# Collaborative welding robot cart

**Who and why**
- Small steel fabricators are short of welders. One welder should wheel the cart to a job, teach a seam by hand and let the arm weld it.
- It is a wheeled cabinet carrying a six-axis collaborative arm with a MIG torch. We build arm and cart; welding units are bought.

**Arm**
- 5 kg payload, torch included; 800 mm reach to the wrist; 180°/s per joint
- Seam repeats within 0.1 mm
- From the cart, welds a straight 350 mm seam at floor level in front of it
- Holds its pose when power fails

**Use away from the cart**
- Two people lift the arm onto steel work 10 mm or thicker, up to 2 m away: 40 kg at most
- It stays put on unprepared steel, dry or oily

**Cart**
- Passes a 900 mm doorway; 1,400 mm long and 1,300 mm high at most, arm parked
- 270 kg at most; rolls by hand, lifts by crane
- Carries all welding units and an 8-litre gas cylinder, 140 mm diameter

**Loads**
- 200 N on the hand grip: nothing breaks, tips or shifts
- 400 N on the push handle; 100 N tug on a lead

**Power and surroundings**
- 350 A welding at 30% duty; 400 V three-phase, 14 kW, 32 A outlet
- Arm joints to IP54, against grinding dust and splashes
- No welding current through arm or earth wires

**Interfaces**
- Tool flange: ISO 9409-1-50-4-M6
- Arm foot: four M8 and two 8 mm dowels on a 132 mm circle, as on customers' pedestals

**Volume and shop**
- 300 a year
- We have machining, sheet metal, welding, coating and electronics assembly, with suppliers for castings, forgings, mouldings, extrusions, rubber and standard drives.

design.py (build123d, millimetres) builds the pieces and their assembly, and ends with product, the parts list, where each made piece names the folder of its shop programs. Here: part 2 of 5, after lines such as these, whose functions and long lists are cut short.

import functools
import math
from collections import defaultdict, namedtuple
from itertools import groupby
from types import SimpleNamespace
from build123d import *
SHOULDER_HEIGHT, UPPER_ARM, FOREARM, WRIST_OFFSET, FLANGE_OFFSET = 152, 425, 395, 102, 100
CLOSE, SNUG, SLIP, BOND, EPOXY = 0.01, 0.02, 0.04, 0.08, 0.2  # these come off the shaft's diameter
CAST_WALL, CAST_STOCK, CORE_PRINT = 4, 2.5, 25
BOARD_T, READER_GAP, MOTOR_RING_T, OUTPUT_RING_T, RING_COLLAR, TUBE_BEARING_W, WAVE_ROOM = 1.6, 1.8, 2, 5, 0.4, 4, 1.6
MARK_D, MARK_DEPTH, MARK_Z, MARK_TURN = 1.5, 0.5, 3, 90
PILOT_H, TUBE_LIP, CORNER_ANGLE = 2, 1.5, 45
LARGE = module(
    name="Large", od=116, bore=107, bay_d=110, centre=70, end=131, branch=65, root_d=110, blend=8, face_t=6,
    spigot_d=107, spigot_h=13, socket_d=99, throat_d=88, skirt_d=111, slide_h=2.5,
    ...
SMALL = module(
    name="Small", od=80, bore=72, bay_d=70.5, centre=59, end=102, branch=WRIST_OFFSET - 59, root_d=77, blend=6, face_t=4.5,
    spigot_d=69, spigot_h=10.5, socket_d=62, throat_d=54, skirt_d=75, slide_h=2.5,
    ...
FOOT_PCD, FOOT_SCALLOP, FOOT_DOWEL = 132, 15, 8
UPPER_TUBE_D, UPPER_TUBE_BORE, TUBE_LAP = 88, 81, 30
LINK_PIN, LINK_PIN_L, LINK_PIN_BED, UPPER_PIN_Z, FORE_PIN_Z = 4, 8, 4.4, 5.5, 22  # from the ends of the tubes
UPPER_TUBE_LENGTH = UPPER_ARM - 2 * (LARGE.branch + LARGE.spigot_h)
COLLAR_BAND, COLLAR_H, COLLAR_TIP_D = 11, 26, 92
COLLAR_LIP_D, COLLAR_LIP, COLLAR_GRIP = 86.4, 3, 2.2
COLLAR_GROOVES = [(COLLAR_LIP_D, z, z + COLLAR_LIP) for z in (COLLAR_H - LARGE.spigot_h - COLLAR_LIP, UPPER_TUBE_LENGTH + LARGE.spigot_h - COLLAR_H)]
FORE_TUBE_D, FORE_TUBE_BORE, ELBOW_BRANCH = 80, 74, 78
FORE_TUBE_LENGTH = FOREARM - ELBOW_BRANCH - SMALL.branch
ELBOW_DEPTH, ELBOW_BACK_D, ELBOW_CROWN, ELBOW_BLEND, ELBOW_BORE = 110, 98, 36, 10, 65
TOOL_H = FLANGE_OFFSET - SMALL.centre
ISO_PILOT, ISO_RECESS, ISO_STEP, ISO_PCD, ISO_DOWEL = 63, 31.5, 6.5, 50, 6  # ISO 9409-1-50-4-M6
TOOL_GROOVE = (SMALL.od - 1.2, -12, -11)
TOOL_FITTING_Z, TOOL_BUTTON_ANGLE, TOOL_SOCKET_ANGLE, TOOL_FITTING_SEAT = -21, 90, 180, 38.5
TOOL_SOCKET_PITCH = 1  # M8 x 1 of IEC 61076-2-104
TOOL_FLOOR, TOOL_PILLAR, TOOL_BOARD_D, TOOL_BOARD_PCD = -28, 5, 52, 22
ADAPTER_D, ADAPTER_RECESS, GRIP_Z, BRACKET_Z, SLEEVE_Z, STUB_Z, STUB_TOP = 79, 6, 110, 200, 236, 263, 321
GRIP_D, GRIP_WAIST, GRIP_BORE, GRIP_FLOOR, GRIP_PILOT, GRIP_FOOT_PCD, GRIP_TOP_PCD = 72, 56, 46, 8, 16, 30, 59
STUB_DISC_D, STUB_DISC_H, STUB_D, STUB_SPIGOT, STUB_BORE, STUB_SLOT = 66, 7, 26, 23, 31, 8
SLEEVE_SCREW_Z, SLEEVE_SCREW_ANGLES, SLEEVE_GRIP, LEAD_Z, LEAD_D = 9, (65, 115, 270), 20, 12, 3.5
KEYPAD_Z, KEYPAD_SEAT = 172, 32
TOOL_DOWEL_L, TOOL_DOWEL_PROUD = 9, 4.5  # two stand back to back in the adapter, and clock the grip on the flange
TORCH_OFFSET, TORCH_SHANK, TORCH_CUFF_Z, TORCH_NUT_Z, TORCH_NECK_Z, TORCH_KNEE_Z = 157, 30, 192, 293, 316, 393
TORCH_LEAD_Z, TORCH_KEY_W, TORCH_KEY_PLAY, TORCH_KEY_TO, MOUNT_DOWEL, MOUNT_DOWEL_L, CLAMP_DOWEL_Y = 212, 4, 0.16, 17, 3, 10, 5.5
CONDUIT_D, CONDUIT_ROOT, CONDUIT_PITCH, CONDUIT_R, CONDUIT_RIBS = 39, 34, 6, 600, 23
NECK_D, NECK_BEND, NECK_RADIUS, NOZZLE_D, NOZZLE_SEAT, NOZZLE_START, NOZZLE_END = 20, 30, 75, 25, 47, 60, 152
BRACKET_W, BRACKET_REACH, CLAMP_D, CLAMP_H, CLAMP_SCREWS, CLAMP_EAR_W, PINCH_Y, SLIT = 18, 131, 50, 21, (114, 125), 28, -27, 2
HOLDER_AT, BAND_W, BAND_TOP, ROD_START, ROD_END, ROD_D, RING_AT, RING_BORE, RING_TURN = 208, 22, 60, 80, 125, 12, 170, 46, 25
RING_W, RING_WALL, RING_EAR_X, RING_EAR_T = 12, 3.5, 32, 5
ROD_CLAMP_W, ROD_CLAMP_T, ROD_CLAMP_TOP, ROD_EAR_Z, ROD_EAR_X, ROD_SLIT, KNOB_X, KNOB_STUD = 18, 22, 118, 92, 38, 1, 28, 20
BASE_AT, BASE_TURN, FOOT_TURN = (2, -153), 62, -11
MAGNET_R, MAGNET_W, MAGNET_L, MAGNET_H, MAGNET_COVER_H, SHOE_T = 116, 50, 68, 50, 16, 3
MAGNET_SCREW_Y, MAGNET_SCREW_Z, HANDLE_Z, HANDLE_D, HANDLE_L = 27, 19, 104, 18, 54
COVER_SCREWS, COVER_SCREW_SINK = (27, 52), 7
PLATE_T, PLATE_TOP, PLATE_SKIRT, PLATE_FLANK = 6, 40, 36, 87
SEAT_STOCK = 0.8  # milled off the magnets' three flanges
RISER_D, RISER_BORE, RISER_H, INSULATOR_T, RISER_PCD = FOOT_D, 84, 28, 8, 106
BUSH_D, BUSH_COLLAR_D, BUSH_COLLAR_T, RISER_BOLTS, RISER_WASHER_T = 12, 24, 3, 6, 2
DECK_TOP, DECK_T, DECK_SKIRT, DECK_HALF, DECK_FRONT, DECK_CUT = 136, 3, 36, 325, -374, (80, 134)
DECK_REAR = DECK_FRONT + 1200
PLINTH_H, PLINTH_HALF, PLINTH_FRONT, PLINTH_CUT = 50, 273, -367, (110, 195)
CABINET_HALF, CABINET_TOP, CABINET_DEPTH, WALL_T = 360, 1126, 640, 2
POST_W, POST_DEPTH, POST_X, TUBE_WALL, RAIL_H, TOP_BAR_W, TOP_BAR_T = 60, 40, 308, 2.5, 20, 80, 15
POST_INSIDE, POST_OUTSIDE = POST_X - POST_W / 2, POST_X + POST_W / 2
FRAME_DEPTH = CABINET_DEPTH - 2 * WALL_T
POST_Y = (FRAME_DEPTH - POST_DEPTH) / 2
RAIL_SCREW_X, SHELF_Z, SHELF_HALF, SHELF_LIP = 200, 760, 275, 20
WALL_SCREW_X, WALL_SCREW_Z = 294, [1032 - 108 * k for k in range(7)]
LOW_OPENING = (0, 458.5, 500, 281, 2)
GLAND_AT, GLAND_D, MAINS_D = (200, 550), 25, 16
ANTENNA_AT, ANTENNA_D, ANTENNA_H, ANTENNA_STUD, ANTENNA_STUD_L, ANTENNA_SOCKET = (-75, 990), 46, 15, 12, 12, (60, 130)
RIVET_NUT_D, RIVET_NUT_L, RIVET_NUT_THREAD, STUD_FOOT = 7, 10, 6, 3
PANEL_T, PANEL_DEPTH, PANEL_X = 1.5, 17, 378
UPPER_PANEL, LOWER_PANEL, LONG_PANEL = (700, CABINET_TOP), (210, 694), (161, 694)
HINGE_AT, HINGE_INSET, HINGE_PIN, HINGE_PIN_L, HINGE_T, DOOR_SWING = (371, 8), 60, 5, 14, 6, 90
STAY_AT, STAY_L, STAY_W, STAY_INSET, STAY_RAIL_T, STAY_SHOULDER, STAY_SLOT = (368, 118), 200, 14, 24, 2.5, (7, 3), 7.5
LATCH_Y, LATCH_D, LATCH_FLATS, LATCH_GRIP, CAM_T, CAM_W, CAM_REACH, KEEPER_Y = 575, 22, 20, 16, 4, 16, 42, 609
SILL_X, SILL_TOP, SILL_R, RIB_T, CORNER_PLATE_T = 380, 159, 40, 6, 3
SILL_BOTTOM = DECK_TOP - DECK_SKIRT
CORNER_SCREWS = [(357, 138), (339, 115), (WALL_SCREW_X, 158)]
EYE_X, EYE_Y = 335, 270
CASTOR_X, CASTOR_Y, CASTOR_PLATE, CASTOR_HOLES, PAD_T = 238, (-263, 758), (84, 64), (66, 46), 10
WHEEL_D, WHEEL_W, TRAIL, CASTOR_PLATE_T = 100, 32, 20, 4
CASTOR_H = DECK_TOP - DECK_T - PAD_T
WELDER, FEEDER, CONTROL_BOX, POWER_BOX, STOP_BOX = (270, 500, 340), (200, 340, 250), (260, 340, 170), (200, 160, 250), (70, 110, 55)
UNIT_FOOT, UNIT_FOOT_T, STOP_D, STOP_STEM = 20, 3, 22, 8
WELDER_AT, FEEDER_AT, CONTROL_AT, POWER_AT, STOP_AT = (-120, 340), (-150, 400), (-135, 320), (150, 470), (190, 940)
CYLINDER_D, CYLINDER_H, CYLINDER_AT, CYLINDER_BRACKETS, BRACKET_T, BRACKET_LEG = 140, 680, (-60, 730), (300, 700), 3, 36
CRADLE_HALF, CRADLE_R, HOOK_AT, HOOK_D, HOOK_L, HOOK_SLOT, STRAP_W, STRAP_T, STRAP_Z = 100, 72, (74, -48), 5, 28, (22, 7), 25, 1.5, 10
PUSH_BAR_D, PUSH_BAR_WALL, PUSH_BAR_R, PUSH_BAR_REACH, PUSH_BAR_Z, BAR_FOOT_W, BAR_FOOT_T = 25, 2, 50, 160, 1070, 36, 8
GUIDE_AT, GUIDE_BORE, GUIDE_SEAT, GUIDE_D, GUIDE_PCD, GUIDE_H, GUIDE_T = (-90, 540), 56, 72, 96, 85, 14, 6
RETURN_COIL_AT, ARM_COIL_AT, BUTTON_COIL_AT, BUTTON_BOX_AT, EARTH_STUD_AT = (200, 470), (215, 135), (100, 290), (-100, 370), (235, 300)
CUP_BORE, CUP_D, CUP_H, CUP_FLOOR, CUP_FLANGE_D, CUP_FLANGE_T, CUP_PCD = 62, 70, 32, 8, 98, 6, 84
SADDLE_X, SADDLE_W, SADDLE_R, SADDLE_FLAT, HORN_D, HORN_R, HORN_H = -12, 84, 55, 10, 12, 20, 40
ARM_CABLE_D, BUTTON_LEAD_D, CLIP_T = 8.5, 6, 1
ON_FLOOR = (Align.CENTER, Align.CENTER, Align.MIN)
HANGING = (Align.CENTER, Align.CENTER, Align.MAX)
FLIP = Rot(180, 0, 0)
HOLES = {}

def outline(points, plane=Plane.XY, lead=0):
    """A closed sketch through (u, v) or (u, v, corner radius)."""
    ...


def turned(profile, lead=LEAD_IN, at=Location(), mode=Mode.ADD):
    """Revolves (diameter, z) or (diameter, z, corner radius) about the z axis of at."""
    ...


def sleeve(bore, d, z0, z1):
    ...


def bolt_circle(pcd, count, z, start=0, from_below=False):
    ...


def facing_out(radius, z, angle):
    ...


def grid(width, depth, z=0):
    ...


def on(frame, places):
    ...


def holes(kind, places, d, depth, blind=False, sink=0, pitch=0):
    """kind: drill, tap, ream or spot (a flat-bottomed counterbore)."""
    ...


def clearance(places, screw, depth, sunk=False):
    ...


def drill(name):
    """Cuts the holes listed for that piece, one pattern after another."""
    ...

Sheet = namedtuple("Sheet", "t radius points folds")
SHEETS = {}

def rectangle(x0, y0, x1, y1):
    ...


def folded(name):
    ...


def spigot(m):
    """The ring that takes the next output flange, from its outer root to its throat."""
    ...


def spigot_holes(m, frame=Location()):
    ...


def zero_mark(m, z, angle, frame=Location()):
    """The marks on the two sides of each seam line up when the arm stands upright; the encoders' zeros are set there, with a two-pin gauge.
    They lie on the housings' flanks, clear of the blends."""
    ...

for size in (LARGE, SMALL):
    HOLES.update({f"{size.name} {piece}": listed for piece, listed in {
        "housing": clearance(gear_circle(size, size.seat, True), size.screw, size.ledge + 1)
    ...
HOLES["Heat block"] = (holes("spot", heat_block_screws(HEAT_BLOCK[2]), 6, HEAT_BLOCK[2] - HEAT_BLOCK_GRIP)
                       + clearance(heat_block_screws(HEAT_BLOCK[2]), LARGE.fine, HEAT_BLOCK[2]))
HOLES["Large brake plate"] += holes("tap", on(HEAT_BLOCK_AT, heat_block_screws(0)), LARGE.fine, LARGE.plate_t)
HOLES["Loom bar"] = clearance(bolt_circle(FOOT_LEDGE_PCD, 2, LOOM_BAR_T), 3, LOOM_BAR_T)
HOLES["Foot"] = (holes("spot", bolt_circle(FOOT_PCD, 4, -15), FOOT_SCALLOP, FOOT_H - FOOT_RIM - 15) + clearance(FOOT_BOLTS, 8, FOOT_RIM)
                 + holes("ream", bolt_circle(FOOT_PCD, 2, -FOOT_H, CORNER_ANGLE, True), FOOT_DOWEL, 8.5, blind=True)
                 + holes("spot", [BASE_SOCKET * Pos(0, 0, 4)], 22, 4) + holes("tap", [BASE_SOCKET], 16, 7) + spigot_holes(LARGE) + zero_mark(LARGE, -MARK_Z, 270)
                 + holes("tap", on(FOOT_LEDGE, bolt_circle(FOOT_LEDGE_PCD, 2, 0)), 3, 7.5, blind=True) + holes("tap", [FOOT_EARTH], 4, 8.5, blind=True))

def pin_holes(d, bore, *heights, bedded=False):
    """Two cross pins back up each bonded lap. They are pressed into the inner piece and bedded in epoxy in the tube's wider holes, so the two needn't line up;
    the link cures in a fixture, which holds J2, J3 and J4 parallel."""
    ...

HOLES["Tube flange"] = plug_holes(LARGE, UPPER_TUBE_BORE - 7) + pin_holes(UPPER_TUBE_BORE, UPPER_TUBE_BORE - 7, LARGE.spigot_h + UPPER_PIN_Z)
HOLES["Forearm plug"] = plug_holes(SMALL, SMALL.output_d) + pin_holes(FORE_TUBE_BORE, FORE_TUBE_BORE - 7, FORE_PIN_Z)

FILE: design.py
HOLES["Upper arm tube"] = pin_holes(UPPER_TUBE_D, UPPER_TUBE_BORE, UPPER_PIN_Z, UPPER_TUBE_LENGTH - UPPER_PIN_Z, bedded=True)
HOLES["Forearm tube"] = pin_holes(FORE_TUBE_D, FORE_TUBE_BORE, FORE_PIN_Z, FORE_TUBE_LENGTH - FORE_PIN_Z, bedded=True)


def make_tube_flange():
    m, lap, bore = LARGE, UPPER_TUBE_BORE - EPOXY, UPPER_TUBE_BORE - 7
    with BuildPart() as flange:
        turned([(bore, 0), (m.socket_d - SLIP, 0), (m.socket_d - SLIP, m.spigot_h), (lap, m.spigot_h), (lap, m.spigot_h + TUBE_LAP),
                (bore, m.spigot_h + TUBE_LAP)])
        drill("Tube flange")
    return flange.part


def make_forearm_plug():
    m, lap, step = SMALL, FORE_TUBE_BORE - EPOXY, SMALL.spigot_h + 0.5
    with BuildPart() as plug:
        turned([(m.output_d, 0), (m.socket_d - SLIP, 0), (m.socket_d - SLIP, step), (lap, step), (lap, TUBE_LAP), (FORE_TUBE_BORE - 7, TUBE_LAP),
                (FORE_TUBE_BORE - 7, step + 5), (m.output_d, step + 5)])
        drill("Forearm plug")
    return plug.part


def make_link_tube(name, d, bore, length, grooves=()):
    """Drawn tube, bored at both ends for the bonded laps."""
    seat = TUBE_LAP + 1
    with BuildPart() as tube:
        turned([(bore, 0), (d, 0), (d, length), (bore, length), (bore, length - seat), (bore - 1, length - seat - 0.5), (bore - 1, seat + 0.5), (bore, seat)])
        for root, z0, z1 in grooves:
            turned(sleeve(root, d, z0, z1), 0, mode=Mode.SUBTRACT)
        drill(name)
    return tube.part


def make_upper_arm_tube():
    return make_link_tube("Upper arm tube", UPPER_TUBE_D, UPPER_TUBE_BORE, UPPER_TUBE_LENGTH, COLLAR_GROOVES)


def make_forearm_tube():
    return make_link_tube("Forearm tube", FORE_TUBE_D, FORE_TUBE_BORE, FORE_TUBE_LENGTH)


def make_arm_collar():
    """Rubber cover over the screws at each end of the upper arm."""
    m = LARGE
    band, lip = m.spigot_d - COLLAR_GRIP, COLLAR_LIP_D - COLLAR_GRIP
    with BuildPart() as collar:
        turned([(band, 0), (m.od, 0, 0.6), (m.od, COLLAR_BAND, 2), (COLLAR_TIP_D, COLLAR_H, 1), (lip, COLLAR_H), (lip, COLLAR_H - COLLAR_LIP),
                (UPPER_TUBE_D + 0.4, COLLAR_H - COLLAR_LIP), (m.socket_d + 3, m.spigot_h + 0.5), (band, m.spigot_h + 0.5)], 0)
    return collar.part


ELBOW_FACE = Pos(ELBOW_BRANCH, 0, -LARGE.branch) * Rot(0, 90, 0)
HOLES["Elbow"] = (spigot_holes(LARGE) + zero_mark(LARGE, -MARK_Z, 180)
                  + [hole._replace(place=ELBOW_FACE * hole.place) for hole in pin_holes(FORE_TUBE_BORE, ELBOW_BORE, FORE_PIN_Z)])


@functools.cache
def elbow_skin():
    with BuildPart() as skin:
        turned([(0, 0), (LARGE.od, 0), (LARGE.od, -12, 120), (ELBOW_BACK_D, -ELBOW_DEPTH, ELBOW_CROWN), (0, -ELBOW_DEPTH - 4)], 0, Rot(0, 0, 180))
        turned(sleeve(0, FORE_TUBE_D, -ELBOW_BRANCH, 0), 0, ELBOW_FACE)
        fillet(skin.edges().filter_by(GeomType.BSPLINE), ELBOW_BLEND)
    return skin.part


def elbow_room():
    m, wall = LARGE, 2 * CAST_WALL
    with BuildPart() as room:
        turned([(0, m.spigot_h + CORE_PRINT), (m.throat_d, m.spigot_h + CORE_PRINT), (m.throat_d, -m.face_t), (m.od - wall, -m.face_t - 0.5, 3),
                (ELBOW_BACK_D - wall, CAST_WALL - ELBOW_DEPTH, ELBOW_CROWN - CAST_WALL), (0, -ELBOW_DEPTH)], 0, Rot(0, 0, 180))
        turned([(0, -ELBOW_BRANCH), (FORE_TUBE_D - wall, -ELBOW_BRANCH), (FORE_TUBE_D - wall, -16), (ELBOW_BORE, -4),
                (ELBOW_BORE, TUBE_LAP + CORE_PRINT), (0, TUBE_LAP + CORE_PRINT)], 0, ELBOW_FACE)
    return room.part


def make_elbow():
    skin, room = elbow_skin(), elbow_room()
    with BuildPart() as elbow:
        add(skin)
        turned([(0, -1), (FORE_TUBE_BORE - EPOXY, -1, 0), (FORE_TUBE_BORE - EPOXY, TUBE_LAP), (0, TUBE_LAP)], at=ELBOW_FACE)
        add(room, mode=Mode.SUBTRACT)
        turned([*spigot(LARGE)[:-1], (LARGE.socket_d, -1, 0), (LARGE.groove[0], -1, 0)])
        drill("Elbow")
    return elbow.part


TOOL_BUTTON = facing_out(TOOL_FITTING_SEAT, TOOL_FITTING_Z, TOOL_BUTTON_ANGLE)
TOOL_SOCKET = facing_out(TOOL_FITTING_SEAT, TOOL_FITTING_Z, TOOL_SOCKET_ANGLE)


def tool_board_circle(z):
    return bolt_circle(TOOL_BOARD_PCD, 3, z, 0)


HOLES["Tool flange"] = (holes("tap", bolt_circle(ISO_PCD, 4, -TOOL_H, CORNER_ANGLE, True), 6, 7.5, blind=True)
                        + holes("ream", bolt_circle(ISO_PCD, 1, -TOOL_H, 180, True), ISO_DOWEL, 6.5, blind=True)
                        + holes("tap", tool_board_circle(TOOL_FLOOR), 2.5, 3.8, blind=True)
                        + holes("spot", [TOOL_BUTTON * Pos(0, 0, 2)], 16, 2) + holes("tap", [TOOL_BUTTON], 12, 13)
                        + holes("spot", [TOOL_SOCKET * Pos(0, 0, 2)], 14, 2) + holes("tap", [TOOL_SOCKET], 8, 13, pitch=TOOL_SOCKET_PITCH)
                        + spigot_holes(SMALL) + zero_mark(SMALL, -MARK_Z, 0))
HOLES["Tool board"] = holes("drill", tool_board_circle(BOARD_T), 2.7, BOARD_T)


def make_tool_flange():
    """Its face is ISO 9409-1-50-4-M6."""
    m, step = SMALL, ISO_STEP - TOOL_H
    with BuildPart() as flange:
        turned([(0, step), (ISO_RECESS, step), (ISO_RECESS, -TOOL_H), (ISO_PILOT - SLIP, -TOOL_H), (ISO_PILOT - SLIP, step), (m.od, step),
                (m.od, 0), *spigot(m), (m.throat_d, TOOL_FLOOR), (0, TOOL_FLOOR)])
        turned(sleeve(TOOL_GROOVE[0], m.od, *TOOL_GROOVE[1:]), 0, mode=Mode.SUBTRACT)
        drill("Tool flange")
    return flange.part


def make_tool_board():
    with BuildPart() as board:
        Cylinder(TOOL_BOARD_D / 2, BOARD_T, align=ON_FLOOR)
        drill("Tool board")
    return board.part


# thread, its length, collar diameter and height, nose diameter and height
FITTINGS = {"Base socket": (16, 6, 21, 3, 17, 8), "Tool button": (12, 9, 15, 1.5, 9, 0.8), "Tool socket": (8, 9, 13, 6, 8, 6), "Teach key": (16, 9, 23, 5, 16, 2)}


def make_fitting(thread, length, collar_d, collar_h, nose_d, nose_h):
    """A socket, button or key unit that screws into a wall, with its collar on z = 0."""
    with BuildPart() as fitting:
        turned([(0, -length), (thread, -length), (thread, 0), (collar_d, 0), (collar_d, collar_h), (nose_d, collar_h),
                (nose_d, collar_h + nose_h), (0, collar_h + nose_h)], 0.3)
    return fitting.part


def make_tool_plug():
    """Angled M8 plug; its lead leaves along -x."""
    with BuildPart() as plug:
        turned([(8, 0), (10, 0), (10, 14, 2), (0, 14), (0, 5), (8, 5)])
        turned([(0, 0), (8, 0), (6, 13), (0, 13)], 0, Pos(0, 0, 9.5) * Rot(0, -90, 0))
    return plug.part


# ================================================================ grip and torch
ADAPTER_T, GRIP_H, BRACKET_H, SLEEVE_H = GRIP_Z - FLANGE_OFFSET, BRACKET_Z - GRIP_Z, SLEEVE_Z - BRACKET_Z, STUB_Z - SLEEVE_Z
KEYPAD = facing_out(KEYPAD_SEAT, KEYPAD_Z - GRIP_Z, 270)
PINCH = Pos(TORCH_OFFSET + CLAMP_EAR_W / 2, PINCH_Y, CLAMP_H / 2) * Rot(0, 90, 0)


def grip_circle(z):
    return bolt_circle(GRIP_TOP_PCD, 4, z, CORNER_ANGLE)


def sleeve_screws(d, z):
    return [facing_out(d / 2, z, angle) for angle in SLEEVE_SCREW_ANGLES]


def clamp_screws(z):
    return [Pos(x, 0, z) for x in CLAMP_SCREWS]


def grip_dowels(z, from_below=False):
    return bolt_circle(GRIP_TOP_PCD, 2, z, 0, from_below)


def clamp_dowels(z, from_below=False):
    return [Pos(sum(CLAMP_SCREWS) / 2, s * CLAMP_DOWEL_Y, z) * Rot(180 * from_below, 0, 0) for s in (-1, 1)]


def dowel_seats(places):
    return holes("ream", places, MOUNT_DOWEL, MOUNT_DOWEL_L / 2 + 0.5, blind=True)


HOLES["Grip adapter"] = (holes("spot", bolt_circle(ISO_PCD, 4, ADAPTER_T, CORNER_ANGLE), 10.5, 6.2) + clearance(bolt_circle(ISO_PCD, 4, ADAPTER_T, CORNER_ANGLE), 6, ADAPTER_T)
                         + holes("ream", bolt_circle(ISO_PCD, 1, ADAPTER_T), ISO_DOWEL, ADAPTER_T) + holes("tap", bolt_circle(GRIP_FOOT_PCD, 4, ADAPTER_T), 5, ADAPTER_T))
HOLES["Grip"] = (clearance(bolt_circle(GRIP_FOOT_PCD, 4, 0, 0, True), 5, GRIP_FLOOR) + holes("tap", grip_circle(GRIP_H), 5, 11, blind=True)
                 + holes("spot", [KEYPAD * Pos(0, 0, 5)], 24, 5) + holes("tap", [KEYPAD], 16, 11) + dowel_seats(grip_dowels(GRIP_H))
                 + holes("ream", bolt_circle(ISO_PCD, 1, 0, 0, True), ISO_DOWEL, TOOL_DOWEL_PROUD + 0.5, blind=True))
HOLES["Torch bracket"] = (clearance(grip_circle(BRACKET_H), 5, BRACKET_H) + holes("tap", clamp_screws(BRACKET_H), 5, 11, blind=True)
                          + holes("drill", [Pos(x, BRACKET_W / 2, 14) * Rot(-90, 0, 0) for x in CLAMP_SCREWS], 4, BRACKET_W)
                          + dowel_seats(grip_dowels(0, True) + clamp_dowels(BRACKET_H)))
HOLES["Grip collar"] = (holes("spot", grip_circle(SLEEVE_H), 9, SLEEVE_H - SLEEVE_GRIP) + clearance(grip_circle(SLEEVE_H), 5, SLEEVE_H)
                        + clearance(sleeve_screws(GRIP_D, SLEEVE_SCREW_Z), 3, 14, sunk=True) + holes("drill", [facing_out(GRIP_D / 2, LEAD_Z, 90)], 6, 14))
HOLES["Grip stub"] = holes("tap", sleeve_screws(GRIP_BORE, SLEEVE_SCREW_Z - SLEEVE_H), 3, 8.5)
HOLES["Torch clamp"] = (holes("spot", clamp_screws(CLAMP_H), 9, 5) + clearance(clamp_screws(CLAMP_H), 5, CLAMP_H) + dowel_seats(clamp_dowels(0, True))
                        + clearance([PINCH], 5, CLAMP_EAR_W / 2) + holes("tap", [PINCH * Pos(0, 0, -(CLAMP_EAR_W + SLIT) / 2)], 5, (CLAMP_EAR_W - SLIT) / 2))
HOLES["Holder rod"] = holes("tap", [Pos(0, 0, ROD_END - ROD_START)], 6, 12, blind=True)
# The rod clamp lies on its side: its y runs out from the forearm's axis.
KNOB = Pos(KNOB_X, (ROD_EAR_Z + ROD_CLAMP_TOP) / 2, ROD_CLAMP_T / 2)
HOLES["Rod clamp"] = (holes("ream", [Pos(0, ROD_CLAMP_TOP) * Rot(-90, 0, 0)], ROD_D, ROD_CLAMP_TOP - ROD_START + 0.5, blind=True)
                      + holes("tap", [Pos(0, BAND_TOP) * Rot(90, 0, 0)], 6, 11, blind=True) + clearance([KNOB], 6, ROD_CLAMP_T / 2)
                      + holes("tap", [KNOB * Pos(0, 0, -(ROD_CLAMP_T + ROD_SLIT) / 2)], 6, (ROD_CLAMP_T - ROD_SLIT) / 2))
HOLES["Hose ring"] = holes("tap", bolt_circle(2 * RING_EAR_X, 2, 0), 4, RING_EAR_T + 2)
HOLES["Hose ring cap"] = clearance(bolt_circle(2 * RING_EAR_X, 2, RING_EAR_T), 4, RING_EAR_T)


def make_grip_adapter():
    """Its underside takes the ISO 9409-1-50-4-M6 flange."""
    with BuildPart() as adapter:
        turned([(ISO_PILOT, -ADAPTER_RECESS), (ADAPTER_D, -ADAPTER_RECESS), (ADAPTER_D, ADAPTER_T, 4), (GRIP_PILOT, ADAPTER_T), (GRIP_PILOT, 0), (ISO_PILOT, 0)])
        drill("Grip adapter")
    return adapter.part


def make_grip():
    with BuildPart() as grip:
        turned([(10, -3), (GRIP_PILOT - SLIP, -3), (GRIP_PILOT - SLIP, 0), (66, 0), (66, 2), (GRIP_WAIST, 13, 25), (GRIP_D, 72, 100), (GRIP_D, GRIP_H),
                (GRIP_BORE, GRIP_H), (GRIP_BORE, GRIP_FLOOR), (10, GRIP_FLOOR, 0)])
        drill("Grip")
    return grip.part


def make_torch_bracket():
    with BuildPart() as bracket:
        with BuildSketch() as plan:
            Circle(GRIP_D / 2)
            Rectangle(BRACKET_REACH, BRACKET_W, align=(Align.MIN, Align.CENTER))
            fillet(plan.vertices().filter_by_position(Axis.X, 0, GRIP_D), 12)
            Circle(GRIP_BORE / 2, mode=Mode.SUBTRACT)
        extrude(amount=BRACKET_H)
        drill("Torch bracket")
    return bracket.part


def make_grip_collar():
    with BuildPart() as collar:
        turned(sleeve(GRIP_BORE, GRIP_D, 0, SLEEVE_H), 0.6)
        drill("Grip collar")
    return collar.part


def make_grip_stub():
    """The open slot in its spigot passes over the teach lead"""
    top = STUB_TOP - STUB_Z
    with BuildPart() as stub:
        turned([(0, -2), (STUB_BORE, -2), (STUB_BORE, -STUB_SPIGOT), (GRIP_BORE - SLIP, -STUB_SPIGOT), (GRIP_BORE - SLIP, 0), (STUB_DISC_D, 0),
                (STUB_DISC_D, STUB_DISC_H, 3), (STUB_D + 2, STUB_DISC_H, 3), (STUB_D - 1, top, 2), (0, top)])
        with BuildSketch(Plane.XZ):
            SlotCenterPoint((0, -STUB_SPIGOT), (0, LEAD_Z - SLEEVE_H), STUB_SLOT)
        extrude(amount=-GRIP_BORE / 2, mode=Mode.SUBTRACT)
        drill("Grip stub")
    return stub.part


def clamp_plan():
    with BuildSketch() as plan:
        with Locations((TORCH_OFFSET, 0)):
            RectangleRounded(CLAMP_D, CLAMP_D - 12, 6)
            RectangleRounded(TORCH_OFFSET - CLAMP_SCREWS[0] + 7, BRACKET_W, 3, align=(Align.MAX, Align.CENTER))
            RectangleRounded(CLAMP_EAR_W, 7 - PINCH_Y, 2, align=(Align.CENTER, Align.MAX))
        inside = [(-CLAMP_D / 2, s * BRACKET_W / 2) for s in (-1, 1)] + [(s * CLAMP_EAR_W / 2, 6 - CLAMP_D / 2) for s in (-1, 1)]
        fillet([plan.vertices().sort_by_distance((TORCH_OFFSET + x, y, 0))[0] for x, y in inside], 3.5)
    return plan.sketch


def make_torch_clamp():
    with BuildPart() as clamp:
        extrude(clamp_plan(), CLAMP_H)
        with Locations((TORCH_OFFSET, 0)):
            Cylinder(TORCH_SHANK / 2, CLAMP_H, align=ON_FLOOR, mode=Mode.SUBTRACT)
            Box(SLIT, CLAMP_D, CLAMP_H, align=(Align.CENTER, Align.MAX, Align.MIN), mode=Mode.SUBTRACT)
            Box(TORCH_KEY_TO, TORCH_KEY_W, CLAMP_H, align=(Align.MIN, Align.CENTER, Align.MIN), mode=Mode.SUBTRACT)
        drill("Torch clamp")
    return clamp.part


TORCH_TIP = Pos(0, 0, TORCH_KNEE_Z) * Rot(0, -NECK_BEND, 0)


def make_torch_body():
    """Cuff with its screw, and the insulated shank, whose shoulder and key give the torch one place in its clamp."""
    with BuildPart() as body:
        turned([(8, TORCH_LEAD_Z), (40, TORCH_LEAD_Z), (40, TORCH_CUFF_Z), (43, TORCH_CUFF_Z), (43, SLEEVE_Z - 22), (48, SLEEVE_Z - 20),
                (48, SLEEVE_Z), (TORCH_SHANK, SLEEVE_Z), (TORCH_SHANK, TORCH_NUT_Z), (8, TORCH_NUT_Z)])
        with Locations((TORCH_KEY_TO - 0.2, 0, SLEEVE_Z)):
            Box(TORCH_KEY_W, TORCH_KEY_W - TORCH_KEY_PLAY, CLAMP_H - 3, align=(Align.MAX, Align.CENTER, Align.MIN))
        turned([(0, 0), (9, 0), (9, -3), (7, -3), (7, -1), (3, -1), (3, -3), (0, -3)], 0, facing_out(24, SLEEVE_Z - 14, 90), Mode.SUBTRACT)
    return body.part


def along_conduit(ribs):
    """The conduit's axis, so many ribs from the cuff."""
    return Pos(-CONDUIT_R, 0, TORCH_CUFF_Z) * Rot(0, math.degrees(ribs * CONDUIT_PITCH / CONDUIT_R), 0) * Pos(CONDUIT_R, 0, 0)


def make_torch_conduit():
    """The length of the hose pack's corrugated conduit that the cuff carries."""
    with BuildPart() as conduit:
        turned(sleeve(CONDUIT_ROOT - 2, CONDUIT_D, TORCH_CUFF_Z, TORCH_LEAD_Z), 0)
        with BuildSketch(Plane.XY.offset(TORCH_CUFF_Z)):
            Circle(CONDUIT_ROOT / 2)
            Circle(CONDUIT_ROOT / 2 - 1, mode=Mode.SUBTRACT)
        revolve(axis=Axis((-CONDUIT_R, 0, TORCH_CUFF_Z), (0, 1, 0)), revolution_arc=math.degrees(CONDUIT_RIBS * CONDUIT_PITCH / CONDUIT_R))
        for rib in range(1, CONDUIT_RIBS + 1):
            turned([(CONDUIT_ROOT - 1, 0), (CONDUIT_D, 0.6), (CONDUIT_D, 3.2), (CONDUIT_ROOT - 1, 3.8)], 0, along_conduit(rib - 0.05))
    return conduit.part


def make_torch_nut():
    with BuildPart() as nut:
        turned([(8, TORCH_NUT_Z), (37, TORCH_NUT_Z, 2), (37, TORCH_NECK_Z, 3), (8, TORCH_NECK_Z)])
        with Locations((0, 0, TORCH_NUT_Z)), PolarLocations(21, 8, 22.5):
            Cylinder(3.5, TORCH_NECK_Z - TORCH_NUT_Z, align=ON_FLOOR, mode=Mode.SUBTRACT)
    return nut.part


def make_torch_neck():
    with BuildPart() as neck:
        with BuildLine():
            FilletPolyline((0, 0, TORCH_NECK_Z), (0, 0, TORCH_KNEE_Z), (TORCH_TIP * Pos(0, 0, NOZZLE_SEAT)).position, radius=NECK_RADIUS)
        with BuildSketch(Plane.XY.offset(TORCH_NECK_Z)):
            Circle(NECK_D / 2)
            Circle(4, mode=Mode.SUBTRACT)
        sweep()
    return neck.part


def make_diffuser():
    with BuildPart() as diffuser:
        turned([(8, NOZZLE_SEAT), (NOZZLE_D - 1, NOZZLE_SEAT), (NOZZLE_D - 1, NOZZLE_START), (NOZZLE_D - 4, NOZZLE_START), (NOZZLE_D - 4, NOZZLE_START + 20),
                (13, NOZZLE_START + 20), (13, NOZZLE_END - 32), (6, NOZZLE_END - 32), (6, NOZZLE_END - 42), (8, NOZZLE_END - 42)])
        with Locations((0, 0, NOZZLE_END - 50)):
            Cylinder(1.5, 14, rotation=(90, 0, 0), mode=Mode.SUBTRACT)
        with Locations((0, NOZZLE_D / 2, (NOZZLE_SEAT + NOZZLE_START) / 2)):
            Cylinder(2.5, 6, rotation=(90, 0, 0), mode=Mode.SUBTRACT)
    return diffuser.part


def make_contact_tip():
    with BuildPart() as tip:
        turned([(1.3, NOZZLE_END - 40), (6, NOZZLE_END - 40), (6, NOZZLE_END - 32), (8, NOZZLE_END - 32), (8, NOZZLE_END - 8), (5, NOZZLE_END - 2), (1.3, NOZZLE_END - 2)], 0)
    return tip.part


def make_gas_nozzle():
    with BuildPart() as nozzle:
        turned([(NOZZLE_D - 4, NOZZLE_START), (NOZZLE_D, NOZZLE_START), (NOZZLE_D, NOZZLE_END - 25), (NOZZLE_D - 3, NOZZLE_END),
                (NOZZLE_D - 7, NOZZLE_END), (NOZZLE_D - 4, NOZZLE_END - 25)])
        turned(sleeve(NOZZLE_D - 0.8, NOZZLE_D, NOZZLE_START + 28, NOZZLE_START + 29), 0, mode=Mode.SUBTRACT)
    return nozzle.part


def make_band_clamp():
    """A band round the forearm (x), drawn shut by its lever, with a stud on top."""
    with BuildPart() as band:
        Cylinder(FORE_TUBE_D / 2 + 1.5, BAND_W, rotation=(0, 90, 0))
        Box(BAND_W - 2, 18, BAND_TOP, align=ON_FLOOR)
        with Locations((0, 0, 33)):
            Box(BAND_W - 6, FORE_TUBE_D / 2 + 2, 14, align=(Align.CENTER, Align.MIN, Align.CENTER))
        with Locations(Rot(-105, 0, 0)):
            Box(BAND_W - 8, 24, FORE_TUBE_D / 2 + 6, align=ON_FLOOR)
        Cylinder(FORE_TUBE_D / 2, BAND_W, rotation=(0, 90, 0), mode=Mode.SUBTRACT)
        with Locations((0, 0, BAND_TOP)):
            Cylinder(3, 10, align=ON_FLOOR)
    return band.part


def make_band_lever():
    with BuildPart() as lever:
        turned([(0, 0), (12, 0), (14, 20, 2), (0, 20)])
        extrude(outline([(0, -6), (34, -4, 3), (34, 4, 3), (0, 6)], Plane.XY.offset(12)), 6)
    return lever.part


def make_holder_rod():
    with BuildPart() as rod:
        turned(sleeve(0, ROD_D - SLIP, 0, ROD_END - ROD_START))
        drill("Holder rod")
    return rod.part


def rod_clamp_plan():
    half = ROD_CLAMP_W / 2
    return outline([(-half, BAND_TOP), (half, BAND_TOP), (half, ROD_EAR_Z, 7), (ROD_EAR_X, ROD_EAR_Z, 6), (ROD_EAR_X, ROD_CLAMP_TOP, 6), (-half, ROD_CLAMP_TOP)])


def make_rod_clamp():
    """A slit socket on the band's stud. The rod slides and turns in it to set the ring, and the knob draws the slit shut on it."""
    with BuildPart() as clamp:
        extrude(rod_clamp_plan(), ROD_CLAMP_T / 2, both=True)
        with Locations((ROD_D / 2 - 1, BAND_TOP)):
            Box(ROD_EAR_X, ROD_CLAMP_TOP - BAND_TOP, ROD_SLIT, align=(Align.MIN, Align.MIN, Align.CENTER), mode=Mode.SUBTRACT)
        drill("Rod clamp")
    return clamp.part


def make_star_knob():
    with BuildPart() as knob:
        turned([(0, -KNOB_STUD), (6, -KNOB_STUD), (6, 0), (14, 0), (14, 10, 2), (34, 12, 2), (34, 24, 4), (0, 24)])
        with PolarLocations(20, 6):
            Cylinder(6, 24, align=ON_FLOOR, mode=Mode.SUBTRACT)
    return knob.part


def make_ring_swivel():
    top = RING_AT - ROD_END - RING_BORE / 2 - 4
    with BuildPart() as swivel:
        turned([(0, -10), (6, -10), (6, 0), (15, 0), (15, 3), (22, 5, 3), (22, top, 4), (0, top)])
    return swivel.part


def make_hose_ring(name):
    """One half of the split ring. The hose pack is laid into the lower half with its torch and plug on, and the cap is screwed over it."""
    cap, outside, half = name.endswith("cap"), RING_BORE + 2 * RING_WALL, RING_W / 2
    side = ON_FLOOR if cap else HANGING
    with BuildPart() as ring:
        with BuildSketch():
            SlotCenterToCenter(2 * RING_EAR_X, RING_W - 2)
        extrude(amount=RING_EAR_T if cap else -RING_EAR_T - 2)
        Cylinder(outside / 2 - 1, RING_W, rotation=(90, 0, 0), mode=Mode.SUBTRACT)
        turned([(RING_BORE, -half, 1.5), (outside, -half, 0.8), (outside, half, 0.8), (RING_BORE, half, 1.5)], at=Rot(90, 0, 0))
        with Locations((0, 0, -RING_BORE / 2 - 4)):
            Box(16, 9, 3, align=ON_FLOOR)
        Box(2 * outside, RING_W, outside, align=side, mode=Mode.INTERSECT)
        drill(name)
    return ring.part


# ================================================================ magnetic base
MAGNET_FACE = MAGNET_R - MAGNET_W / 2
BENT_FACE = MAGNET_FACE + SEAT_STOCK
PLATE_SIDE = (PLATE_FLANK - BENT_FACE / 2) / math.sin(math.radians(60))
SHEETS["Centre plate"] = Sheet(PLATE_T, PLATE_T, [tuple(Vector(BENT_FACE, s * PLATE_SIDE).rotate(Axis.Z, 120 * k))[:2] for k in range(3) for s in (-1, 1)],
                               dict.fromkeys((0, 2, 4, 1, 3, 5), PLATE_SKIRT))


def magnet_screws(x, z):
    return [Pos(x, s * MAGNET_SCREW_Y, z) * Rot(0, 90, 0) for s in (-1, 1)]


def riser_circle(z, from_below=False):
    """At 10 Nm each bolt draws 6 kN: 18 MPa on the laminate collars, and 380 Nm of friction about J1."""
    return bolt_circle(RISER_PCD, RISER_BOLTS, z, 0, from_below)


HOLES["Centre plate"] = (holes("drill", riser_circle(0, True), BUSH_D, PLATE_T)
                         + holes("tap", [Rot(0, 0, 120 * k) * p for k in range(3) for p in magnet_screws(MAGNET_FACE, PLATE_TOP - MAGNET_SCREW_Z)], 6, PLATE_T - SEAT_STOCK))
HOLES["Insulator"] = clearance(riser_circle(INSULATOR_T), 8, INSULATOR_T)
HOLES["Riser"] = (holes("tap", riser_circle(0, True), 8, 18.5, blind=True) + holes("tap", bolt_circle(FOOT_PCD, 4, RISER_H, FOOT_TURN - BASE_TURN), 8, 16, blind=True)
                  + holes("ream", bolt_circle(FOOT_PCD, 2, RISER_H, FOOT_TURN - BASE_TURN + CORNER_ANGLE), FOOT_DOWEL, 12, blind=True))
HOLES["Magnet body"] = (clearance(magnet_screws(MAGNET_W / 2, MAGNET_SCREW_Z), 6, MAGNET_W) + holes("spot", magnet_screws(MAGNET_W / 2, MAGNET_SCREW_Z), 10.5, 6)
                        + holes("tap", grid(*COVER_SCREWS, MAGNET_H), 5, 10))
HOLES["Magnet cover"] = clearance(grid(*COVER_SCREWS, MAGNET_COVER_H), 5, MAGNET_COVER_H)

def make_centre_plate():
    """The magnets' seats are milled square in one set-up after bending, and left bare. The magnets' screws are tightened
    with all three switched on, on a surface plate, so that the soles lie in one plane within 0.05."""
    with BuildPart() as plate:
        folded("Centre plate")
        with PolarLocations(MAGNET_FACE, 3):
            Box(PLATE_T, 4 * PLATE_SIDE, PLATE_SKIRT, align=(Align.MIN, Align.CENTER, Align.MIN), mode=Mode.SUBTRACT)
        drill("Centre plate")
    return plate.part


def make_insulator():
    """Keeps the welding current out of the arm."""
    with BuildPart() as insulator:
        turned(sleeve(RISER_BORE, RISER_D, 0, INSULATOR_T), 0)
        drill("Insulator")
    return insulator.part


def make_insulating_bush():
    with BuildPart() as bush:
        turned([(8.5, 0.5 - PLATE_T), (BUSH_D - 0.2, 0.5 - PLATE_T), (BUSH_D - 0.2, 0), (BUSH_COLLAR_D, 0), (BUSH_COLLAR_D, BUSH_COLLAR_T), (8.5, BUSH_COLLAR_T)], 0.3)
    return bush.part


def make_riser():
    with BuildPart() as riser:
        turned(sleeve(RISER_BORE, RISER_D, 0, RISER_H), 0.8)
        drill("Riser")
    return riser.part


def make_magnet_body():
    with BuildPart() as body:
        Box(MAGNET_W, MAGNET_L, MAGNET_H, align=ON_FLOOR)
        with Locations((0, 0, -14)):
            Cylinder(18, MAGNET_W, rotation=(0, 90, 0), mode=Mode.SUBTRACT)
        with Locations((0, 0, MAGNET_H)):
            Cylinder(20.1, 20.2, align=HANGING, mode=Mode.SUBTRACT)
        drill("Magnet body")
    return body.part


def make_magnet_cover():
    with BuildPart() as cover:
        with BuildSketch():
            RectangleRounded(MAGNET_W, MAGNET_L + 2 * SHOE_T, 2)
        extrude(amount=MAGNET_COVER_H)
        chamfer(cover.edges().group_by(Axis.Z)[-1], 1)
        Cylinder(HANDLE_D / 2 - 0.9, MAGNET_COVER_H, align=ON_FLOOR, mode=Mode.SUBTRACT)
        with Locations((0, 0, MAGNET_COVER_H)):
            Cylinder(HANDLE_D / 2 + 1.5, 5, align=HANGING, mode=Mode.SUBTRACT)
            with Locations(*grid(*COVER_SCREWS)):
                Cylinder(4.5, COVER_SCREW_SINK, align=HANGING, mode=Mode.SUBTRACT)
        drill("Magnet cover")
    return cover.part


def make_magnet_shoe():
    """End plate of a magnet, with its four screw heads."""
    with BuildPart() as shoe:
        Box(MAGNET_W, MAGNET_H, SHOE_T, align=ON_FLOOR)
        for place in grid(38, 26, SHOE_T):
            turned([(0, 0), (10, 0, 0), (10, 4, 1), (4.5, 4), (4.5, 1), (0, 1)], 0, Pos(0, -3) * place)
    return shoe.part


def make_magnet_handle():
    """T-handle with its cross pin, spindle and the turning magnet disc."""
    with BuildPart() as handle:
        turned([(0, MAGNET_H - 20.1), (40, MAGNET_H - 20.1), (40, MAGNET_H - 0.1), (HANDLE_D - 2, MAGNET_H - 0.1), (HANDLE_D - 2, HANDLE_Z), (0, HANDLE_Z)], 0)
        turned([(0, -HANDLE_L / 2), (HANDLE_D, -HANDLE_L / 2, 4), (HANDLE_D, HANDLE_L / 2, 4), (0, HANDLE_L / 2)], at=Pos(0, 0, HANDLE_Z) * Rot(90, 0, 90))
        for angle in (0, 180):
            turned(sleeve(0, 4, -1.5, 0), 0, facing_out(HANDLE_D / 2 - 1, MAGNET_H + MAGNET_COVER_H + 11, angle), Mode.SUBTRACT)
    return handle.part


# ================================================================ cart
# Deck and plinth are folded upside down, so their plans keep y and are turned over about it.
OVER = Rot(0, 180, 0)
UPRIGHT = Rot(90, 0, 0)  # a wall's y is the height, and its z points to the front
SHEETS["Deck"] = Sheet(DECK_T, DECK_T, [
    (DECK_CUT[0] - DECK_HALF, DECK_FRONT), (DECK_HALF - DECK_CUT[0], DECK_FRONT), (DECK_HALF, DECK_FRONT + DECK_CUT[1]), (DECK_HALF, DECK_REAR),
    (-DECK_HALF, DECK_REAR), (-DECK_HALF, DECK_FRONT + DECK_CUT[1])], dict.fromkeys((1, 5, 0, 3, 2, 4), DECK_SKIRT))
SHEETS["Plinth"] = Sheet(DECK_T, DECK_T, [
    (PLINTH_CUT[0] - PLINTH_HALF, PLINTH_FRONT), (PLINTH_HALF - PLINTH_CUT[0], PLINTH_FRONT), (PLINTH_HALF, PLINTH_FRONT + PLINTH_CUT[1]), (PLINTH_HALF, -0.5),
    (-PLINTH_HALF, -0.5), (-PLINTH_HALF, PLINTH_FRONT + PLINTH_CUT[1])], dict.fromkeys((1, 5, 2, 4, 0, 3), PLINTH_H))
SHEETS["Sill"] = Sheet(WALL_T, SILL_R - WALL_T, rectangle(DECK_HALF, -CABINET_DEPTH / 2, SILL_X, CABINET_DEPTH / 2), {1: SILL_TOP - SILL_BOTTOM})
SHEETS["Cable saddle"] = Sheet(WALL_T, SADDLE_R - WALL_T, rectangle(-SADDLE_W / 2, 0, SADDLE_W / 2, SADDLE_FLAT + SADDLE_R), {2: SADDLE_R + 4})
SHEETS["Shelf"] = Sheet(TUBE_WALL, TUBE_WALL, rectangle(-SHELF_HALF, 2 - FRAME_DEPTH / 2, SHELF_HALF, FRAME_DEPTH / 2 - 2), {1: SHELF_LIP, 3: SHELF_LIP})
SHEETS["Cylinder bracket"] = Sheet(BRACKET_T, BRACKET_T, rectangle(-CRADLE_HALF, CABINET_DEPTH - CYLINDER_AT[1], CRADLE_HALF, -15), {0: BRACKET_LEG})
PANELS = {"Upper side panel": UPPER_PANEL, "Right side panel": LOWER_PANEL, "Left side panel": LONG_PANEL}
for panel, (bottom, top) in PANELS.items():
    SHEETS[panel] = Sheet(PANEL_T, PANEL_T, rectangle(-CABINET_DEPTH / 2, (bottom - top) / 2, CABINET_DEPTH / 2, (top - bottom) / 2), dict.fromkeys((1, 3, 0, 2), PANEL_DEPTH))

CABINET = Pos(0, CABINET_DEPTH / 2, 0)
DECK = Pos(0, 0, DECK_TOP) * OVER
SHELF = CABINET * Pos(0, 0, SHELF_Z)
FRONT_WALL, REAR_WALL = Pos(0, WALL_T, 0) * UPRIGHT, Pos(0, CABINET_DEPTH, 0) * UPRIGHT
UNITS = {"Welder": (WELDER, Pos(*WELDER_AT, DECK_TOP)), "Wire feeder": (FEEDER, Pos(*FEEDER_AT, DECK_TOP + WELDER[2])),
         "Control box": (CONTROL_BOX, Pos(*CONTROL_AT, SHELF_Z + TUBE_WALL)), "Power box": (POWER_BOX, Pos(*POWER_AT, SHELF_Z + TUBE_WALL)),
         "Stop box": (STOP_BOX, REAR_WALL * Pos(*STOP_AT) * OVER)}
# Sockets on a unit's right side, as (y, z, diameter)
SOCKETS = {"Welder": {"plus": (-150, 250, 30), "minus": (60, 80, 30), "feeder": (-60, 290, 22), "robot": (40, 290, 18), "mains": (170, 250, 28)},
           "Wire feeder": {"plus": (-130, 60, 30), "welder": (-70, 110, 22), "gas": (130, 200, 14)},
           "Control box": {"arm": (-130, 70, 22), "welder": (-90, 50, 18), "stop": (-50, 40, 18), "buttons": (-100, 120, 18), "mains": (-10, 120, 24)},
           "Power box": {}, "Stop box": {}}
POWER_GLANDS = {"control": (-58, 120), "welder": (-20, 90), "mains": (25, 90), "earth": (58, 50)}  # on its front, as (x, z)
SOCKET_H, TORCH_SOCKET = 10, (-40, 135)


def unit_screws(name):
    (width, depth, _), place = UNITS[name]
    return on(place, grid(width - 40, depth + UNIT_FOOT, UNIT_FOOT_T))


def seen_from(frame, places, down=0):
    return [frame.inverse() * p * Pos(0, 0, -down) for p in places]


def wall_screws(heights, z=WALL_T):
    return [Pos(s * WALL_SCREW_X, height, z) for s in (-1, 1) for height in heights]


def nut_seats(places, wall):
    """For M5 blind rivet nuts with a flush head."""
    return holes("drill", places, RIVET_NUT_D, wall, sink=RIVET_NUT_D + 1)


def post_holes(hand):
    """A post stands at the origin; its wall is toward -y and its side panel toward hand."""
    return nut_seats([Pos(hand * (WALL_SCREW_X - POST_X), -POST_DEPTH / 2, z - DECK_TOP) * UPRIGHT for z in [*WALL_SCREW_Z, CORNER_SCREWS[2][1]]], TUBE_WALL)


def clip_screw(d, z):
    return Pos(0, d / 2 + 8, z)


CRADLES = [Pos(*CYLINDER_AT, z) for z in CYLINDER_BRACKETS]
BRACKET_SCREWS = [Pos(x, CABINET_DEPTH - CYLINDER_AT[1], BRACKET_LEG - 12) * UPRIGHT for x in (-65, 65)]
STOP_SCREWS = [Pos(0, y, 0) * FLIP for y in (-35, 35)]
REAR_FIXINGS = [cradle * p for cradle in CRADLES for p in BRACKET_SCREWS] + on(UNITS["Stop box"][1], STOP_SCREWS)
GLAND = REAR_WALL * Pos(*GLAND_AT) * OVER
ANTENNA = REAR_WALL * Pos(*ANTENNA_AT) * OVER
ANTENNA_PORT = Pos(ANTENNA_SOCKET[0], CONTROL_BOX[1] / 2, ANTENNA_SOCKET[1]) * Rot(-90, 0, 0)  # on the control box's back
GUIDE = FRONT_WALL * Pos(*GUIDE_AT, -GUIDE_T) * OVER
BUTTON_BOX = Pos(BUTTON_BOX_AT[0], WELDER_AT[1] - WELDER[1] / 2, BUTTON_BOX_AT[1]) * UPRIGHT
# A clip at the start of each coil keeps a pull on the cable from the control box's plugs.
CLIPS = {"Arm cable clip": (ARM_CABLE_D, Pos(185, 28, DECK_TOP) * Rot(0, 0, 180)), "Button lead clip": (BUTTON_LEAD_D, Pos(205, 305, DECK_TOP) * Rot(0, 0, 150))}
CUP = Pos(*RETURN_COIL_AT, DECK_TOP) * Rot(0, 0, 90)
RETURN_CLAMP = Pos(*RETURN_COIL_AT, DECK_TOP + CUP_FLOOR)
SADDLE = Pos(SADDLE_X, 0, LOW_OPENING[1] - LOW_OPENING[3] / 2 + WALL_T)
HOLES["Clamp cup"] = clearance(bolt_circle(CUP_PCD, 2, CUP_FLANGE_T), 5, CUP_FLANGE_T)
HOLES["Deck"] = nut_seats(seen_from(DECK, unit_screws("Welder"), UNIT_FOOT_T)
                          + seen_from(DECK, [at * clip_screw(d, 0) for d, at in CLIPS.values()] + on(CUP, bolt_circle(CUP_PCD, 2, 0))), DECK_T)
HOLES["Shelf"] = (holes("drill", grid(2 * RAIL_SCREW_X, 2 * POST_Y, TUBE_WALL), 6, TUBE_WALL)
                  + nut_seats(seen_from(SHELF, unit_screws("Control box") + unit_screws("Power box"), UNIT_FOOT_T), TUBE_WALL))
HOLES["Roof"] = holes("drill", grid(2 * RAIL_SCREW_X, 2 * POST_Y, WALL_T), 6, WALL_T) + clearance(grid(2 * EYE_X, 2 * EYE_Y, WALL_T), 10, WALL_T)
HOLES["Front wall"] = holes("drill", wall_screws([*WALL_SCREW_Z, CORNER_SCREWS[2][1]]), 6, WALL_T)
HOLES["Rear wall"] = (HOLES["Front wall"] + holes("drill", seen_from(REAR_WALL, REAR_FIXINGS, -WALL_T), 6, WALL_T)
                      + holes("drill", [Pos(*GLAND_AT, WALL_T)], GLAND_D + 0.5, WALL_T) + holes("drill", [Pos(*ANTENNA_AT, WALL_T)], ANTENNA_STUD + 0.5, WALL_T))
HOLES["Right post"], HOLES["Left post"] = post_holes(1), post_holes(-1)
HOLES["Cross rail"] = nut_seats([Pos(s * RAIL_SCREW_X, 0, 0) for s in (-1, 1)], TUBE_WALL)
HOLES["Top bar"] = holes("tap", [Pos(EYE_X - POST_INSIDE - TOP_BAR_W / 2, s * EYE_Y, TOP_BAR_T) for s in (-1, 1)], 10, TOP_BAR_T)
HOLES["Castor pad"] = holes("tap", grid(*CASTOR_HOLES, PAD_T), 8, PAD_T)
HOLES["Castor plate"] = clearance(grid(*CASTOR_HOLES, CASTOR_H), 8, CASTOR_PLATE_T)
HOLES["Sill rib"] = holes("tap", [Pos(x, z, RIB_T) for x, z in CORNER_SCREWS[:2]], 5, RIB_T)
HOLES["Corner plate"] = holes("drill", [Pos(x, z, CORNER_PLATE_T) for x, z in CORNER_SCREWS], 6, CORNER_PLATE_T)
HOLES["Cylinder bracket"] = nut_seats(BRACKET_SCREWS, BRACKET_T)
HOLES["Frame lug"], HOLES["Door lug"] = holes("ream", [Pos(0, 0, HINGE_T)], HINGE_PIN, HINGE_T), holes("drill", [Pos(0, 0, HINGE_T)], HINGE_PIN + 0.3, HINGE_T)
HOLES["Stay lug"], HOLES["Door stay"] = HOLES["Frame lug"], HOLES["Door lug"] + holes("tap", [Pos(0, STAY_L, HINGE_T)], 5, HINGE_T)
HOLES["Push bar foot"] = holes("drill", [Pos(0, z - PUSH_BAR_Z, BAR_FOOT_T) for z in WALL_SCREW_Z[:2]], 6, BAR_FOOT_T)
HOLES["Guide plate"], HOLES["Hose guide"] = holes("tap", bolt_circle(GUIDE_PCD, 3, GUIDE_T, 90), 5, GUIDE_T), clearance(bolt_circle(GUIDE_PCD, 3, GUIDE_T, 90), 5, GUIDE_T)
for unit in ("Welder", "Wire feeder", "Control box", "Power box"):
    HOLES[unit] = holes("drill", seen_from(UNITS[unit][1], unit_screws(unit)), 6, UNIT_FOOT_T)
HOLES["Welder"] += holes("tap", seen_from(UNITS["Welder"][1], unit_screws("Wire feeder"), UNIT_FOOT_T), 5, 12)
STOP_BUTTON = Pos(0, 15, STOP_BOX[2])
HOLES["Button box"] = holes("tap", [STOP_BUTTON], STOP_D, STOP_STEM + 4)
HOLES["Stop box"] = HOLES["Button box"] + holes("tap", STOP_SCREWS, 5, 12)


def make_folded(name):
    """Deck, plinth, sills and cable saddle."""
    with BuildPart() as sheet:
        folded(name)
        if name in HOLES:
            drill(name)
    return sheet.part


def make_side_panel(name):
    """A door on upright pins inside its front edge, with a stay at the top and a quarter-turn latch at the rear"""
    with BuildPart() as door:
        folded(name)
        with BuildSketch(Plane((CABINET_DEPTH / 2 - LATCH_Y, 0, 0))):
            Circle(LATCH_D / 2 + 0.25)
            Rectangle(LATCH_FLATS + 0.2, 2 * LATCH_D, mode=Mode.INTERSECT)
        extrude(amount=PANEL_T, mode=Mode.SUBTRACT)
    return door.part


def make_frame_lug():
    """Reaches from the post round the door's flange to the pin; the stay stops the door 6 degrees short of it"""
    post = POST_OUTSIDE - HINGE_AT[0]
    with BuildPart() as lug:
        extrude(outline([(post, 14), (-5.5, 14, 3), (-5.5, -5.5, 5), (5.5, -5.5, 5), (5.5, 29, 3), (post, 29)]), HINGE_T)
        drill("Frame lug")
    return lug.part


def make_door_lug():
    skin = PANEL_X - HINGE_AT[0]
    with BuildPart() as lug:
        extrude(outline([(-6, -5, 4), (skin, -5), (skin, 24), (2, 24, 2), (-6, 6, 4)]), HINGE_T)
        drill("Door lug")
    return lug.part


def make_stay_lug():
    """Stands on the back of the front post; the stay drops onto its pin as the door is hung"""
    inner, outer, back = POST_INSIDE + 5 - STAY_AT[0], POST_OUTSIDE - 5 - STAY_AT[0], WALL_T + POST_DEPTH - STAY_AT[1]
    with BuildPart() as lug:
        extrude(outline([(inner, back), (outer, back), (7, -12, 5), (7, 7, 6), (-7, 7, 6)]), HINGE_T)
        drill("Stay lug")
    return lug.part


def make_door_stay():
    """It passes the open door's hinge at 91 mm, so a push of 50 N on the door's edge pulls it with 350 N"""
    with BuildPart() as stay:
        with BuildSketch():
            SlotCenterPoint((0, STAY_L / 2), (0, 0), STAY_W)
        extrude(amount=HINGE_T)
        drill("Door stay")
    return stay.part


def make_stay_rail():
    """Welded inside the door, under its top flange; the front end of the slot stops the stay's screw. Drawn about the stay's pin"""
    pin = Vector(STAY_AT) - Vector(HINGE_AT)
    opened = pin.rotate(Axis.Z, DOOR_SWING) - pin
    stop, skin = opened.Y + math.sqrt(STAY_L**2 - opened.X**2) + (STAY_SLOT - STAY_SHOULDER[0]) / 2, PANEL_X - STAY_AT[0]
    with BuildPart() as rail:
        extrude(outline([(-9, stop - 20, 4), (skin, stop - 20), (skin, STAY_L + 15), (-9, STAY_L + 15, 4)]), STAY_RAIL_T)
        with BuildSketch():
            SlotCenterPoint((0, (stop + STAY_L + 2) / 2), (0, stop), STAY_SLOT)
        extrude(amount=STAY_RAIL_T, mode=Mode.SUBTRACT)
    return rail.part


def make_stay_screw():
    """DIN 923 M5 shoulder screw"""
    d, length = STAY_SHOULDER
    with BuildPart() as screw:
        turned([(0, -7), (5, -7), (5, 0), (d, 0, 0), (d, length), (11, length), (11, length + 2.7), (0, length + 2.7)])
        with Locations((0, 0, length + 2.7)):
            Box(11, 1.2, 1.3, align=HANGING, mode=Mode.SUBTRACT)
    return screw.part


def make_latch_keeper():
    """The door shuts on its end, and the cam turns down into its notch"""
    post, near, floor = POST_OUTSIDE - PANEL_X, PANEL_T - LATCH_GRIP + 0.2, -CAM_W / 2
    far = near - CAM_T - 2
    with BuildPart() as keeper:
        extrude(outline([(post, -22), (0, -22, 2), (0, 6, 2), (near + 2.5, 6), (near, 0), (near, floor), (far, floor), (far, 6, 2), (post, 6)]), HINGE_T)
    return keeper.part


def make_latch_body():
    with BuildPart() as body:
        turned([(12.1, 0.2 - LATCH_GRIP), (LATCH_D, 0.2 - LATCH_GRIP), (LATCH_D, 0), (28, 0), (28, 4, 1.5), (12.1, 4)])
        with GridLocations(LATCH_FLATS + 2, 0, 2, 1):
            Box(2, LATCH_D, LATCH_GRIP, align=HANGING, mode=Mode.SUBTRACT)
    return body.part


def make_latch_knob():
    with BuildPart() as knob:
        turned([(0, -LATCH_GRIP), (12, -LATCH_GRIP), (12, 4), (26, 4), (26, 9, 2), (0, 9)], 0)
        Box(8, 8, LATCH_GRIP + CAM_T, align=HANGING)
        extrude(outline([(-10, 8), (10, 8), (20, 15, 3), (20, 25.5, 5), (-20, 25.5, 5), (-20, 15, 3)], Plane.XZ), 3.5, both=True)
    return knob.part


def make_latch_cam():
    with BuildPart() as cam:
        extrude(outline([(-CAM_REACH, -CAM_W / 2, 3), (10, -CAM_W / 2, 6), (10, CAM_W / 2, 6), (-CAM_REACH, CAM_W / 2, 3)]), -CAM_T)
        Box(8, 8, CAM_T, align=HANGING, mode=Mode.SUBTRACT)
    return cam.part


def cradle_seat():
    """Takes a 140 mm cylinder of ISO 9809-1 at its largest."""
    with BuildSketch(Plane((0, CRADLE_R - CYLINDER_D / 2, 0)), mode=Mode.PRIVATE) as seat:
        Circle(CRADLE_R)
    return seat.sketch


def make_cylinder_bracket():
    """An open cradle, loaded from behind"""
    with BuildPart() as bracket:
        folded("Cylinder bracket")
        extrude(cradle_seat(), BRACKET_T, mode=Mode.SUBTRACT)
        with BuildSketch():
            with Locations((0, HOOK_AT[1] - HOOK_SLOT[0] / 2)), GridLocations(2 * HOOK_AT[0], 0, 2, 1):
                SlotOverall(*HOOK_SLOT, rotation=90)
        extrude(amount=BRACKET_T, mode=Mode.SUBTRACT)
        drill("Cylinder bracket")
    return bracket.part


def make_cylinder_strap():
    with BuildPart() as strap:
        with BuildSketch(Plane.XY.offset(STRAP_Z)):
            SlotCenterPoint((0, -CYLINDER_D), (0, 0), CYLINDER_D + 2 * STRAP_T)
            SlotCenterPoint((0, -CYLINDER_D), (0, 0), CYLINDER_D, mode=Mode.SUBTRACT)
            with Locations((0, HOOK_AT[1] + HOOK_L - HOOK_D)):
                Rectangle(2 * CYLINDER_D, 2 * CYLINDER_D, align=(Align.CENTER, Align.MIN), mode=Mode.INTERSECT)
        extrude(amount=STRAP_W)
    return strap.part


def make_strap_hook():
    top, over, under = STRAP_Z + STRAP_W, BRACKET_T + HOOK_D / 2, -HOOK_D / 2 - 0.4
    with BuildPart() as hook:
        with BuildLine(Plane.YZ) as wire:
            FilletPolyline((HOOK_L, top), (HOOK_L, over), (-4, over), (-4, under), (6, under), radius=4)
        with BuildSketch(Plane((0, HOOK_L, top))):
            Circle(HOOK_D / 2)
        sweep(path=wire.line)
    return hook.part


def make_strap_buckle():
    with BuildPart() as buckle:
        extrude(outline([(-22, 0), (22, 0), (22, 6, 2), (0, 14, 4), (-22, 14, 4)]), STRAP_W / 2 + 3, both=True)
    return buckle.part


def make_push_bar():
    with BuildPart() as bar:
        with BuildLine() as middle:
            FilletPolyline((-WALL_SCREW_X, 0), (-WALL_SCREW_X, PUSH_BAR_REACH), (WALL_SCREW_X, PUSH_BAR_REACH), (WALL_SCREW_X, 0), radius=PUSH_BAR_R)
        with BuildSketch(Plane.XZ.shift_origin((-WALL_SCREW_X, 0, 0))):
            Circle(PUSH_BAR_D / 2)
            Circle(PUSH_BAR_D / 2 - PUSH_BAR_WALL, mode=Mode.SUBTRACT)
        sweep(path=middle.line)
    return bar.part


def make_push_bar_foot():
    """Goes under the rear wall's two top screws, into the post"""
    half, low = BAR_FOOT_W / 2, WALL_SCREW_Z[1] - PUSH_BAR_Z - 18
    with BuildPart() as foot:
        extrude(outline([(*corner, 8) for corner in rectangle(-half, low, half, 22)]), BAR_FOOT_T)
        drill("Push bar foot")
    return foot.part


def make_guide_plate():
    """Hangs behind the front wall, from above the low opening"""
    half, top = GUIDE_D / 2 + 2, LOW_OPENING[1] + LOW_OPENING[3] / 2 + 25 - GUIDE_AT[1]
    with BuildPart() as plate:
        extrude(outline([(-half, -half, half - 5), (half, -half, half - 5), (half, top, 4), (-half, top, 4)]), GUIDE_T)
        Cylinder(GUIDE_SEAT / 2, GUIDE_T, align=ON_FLOOR, mode=Mode.SUBTRACT)
        drill("Guide plate")
    return plate.part
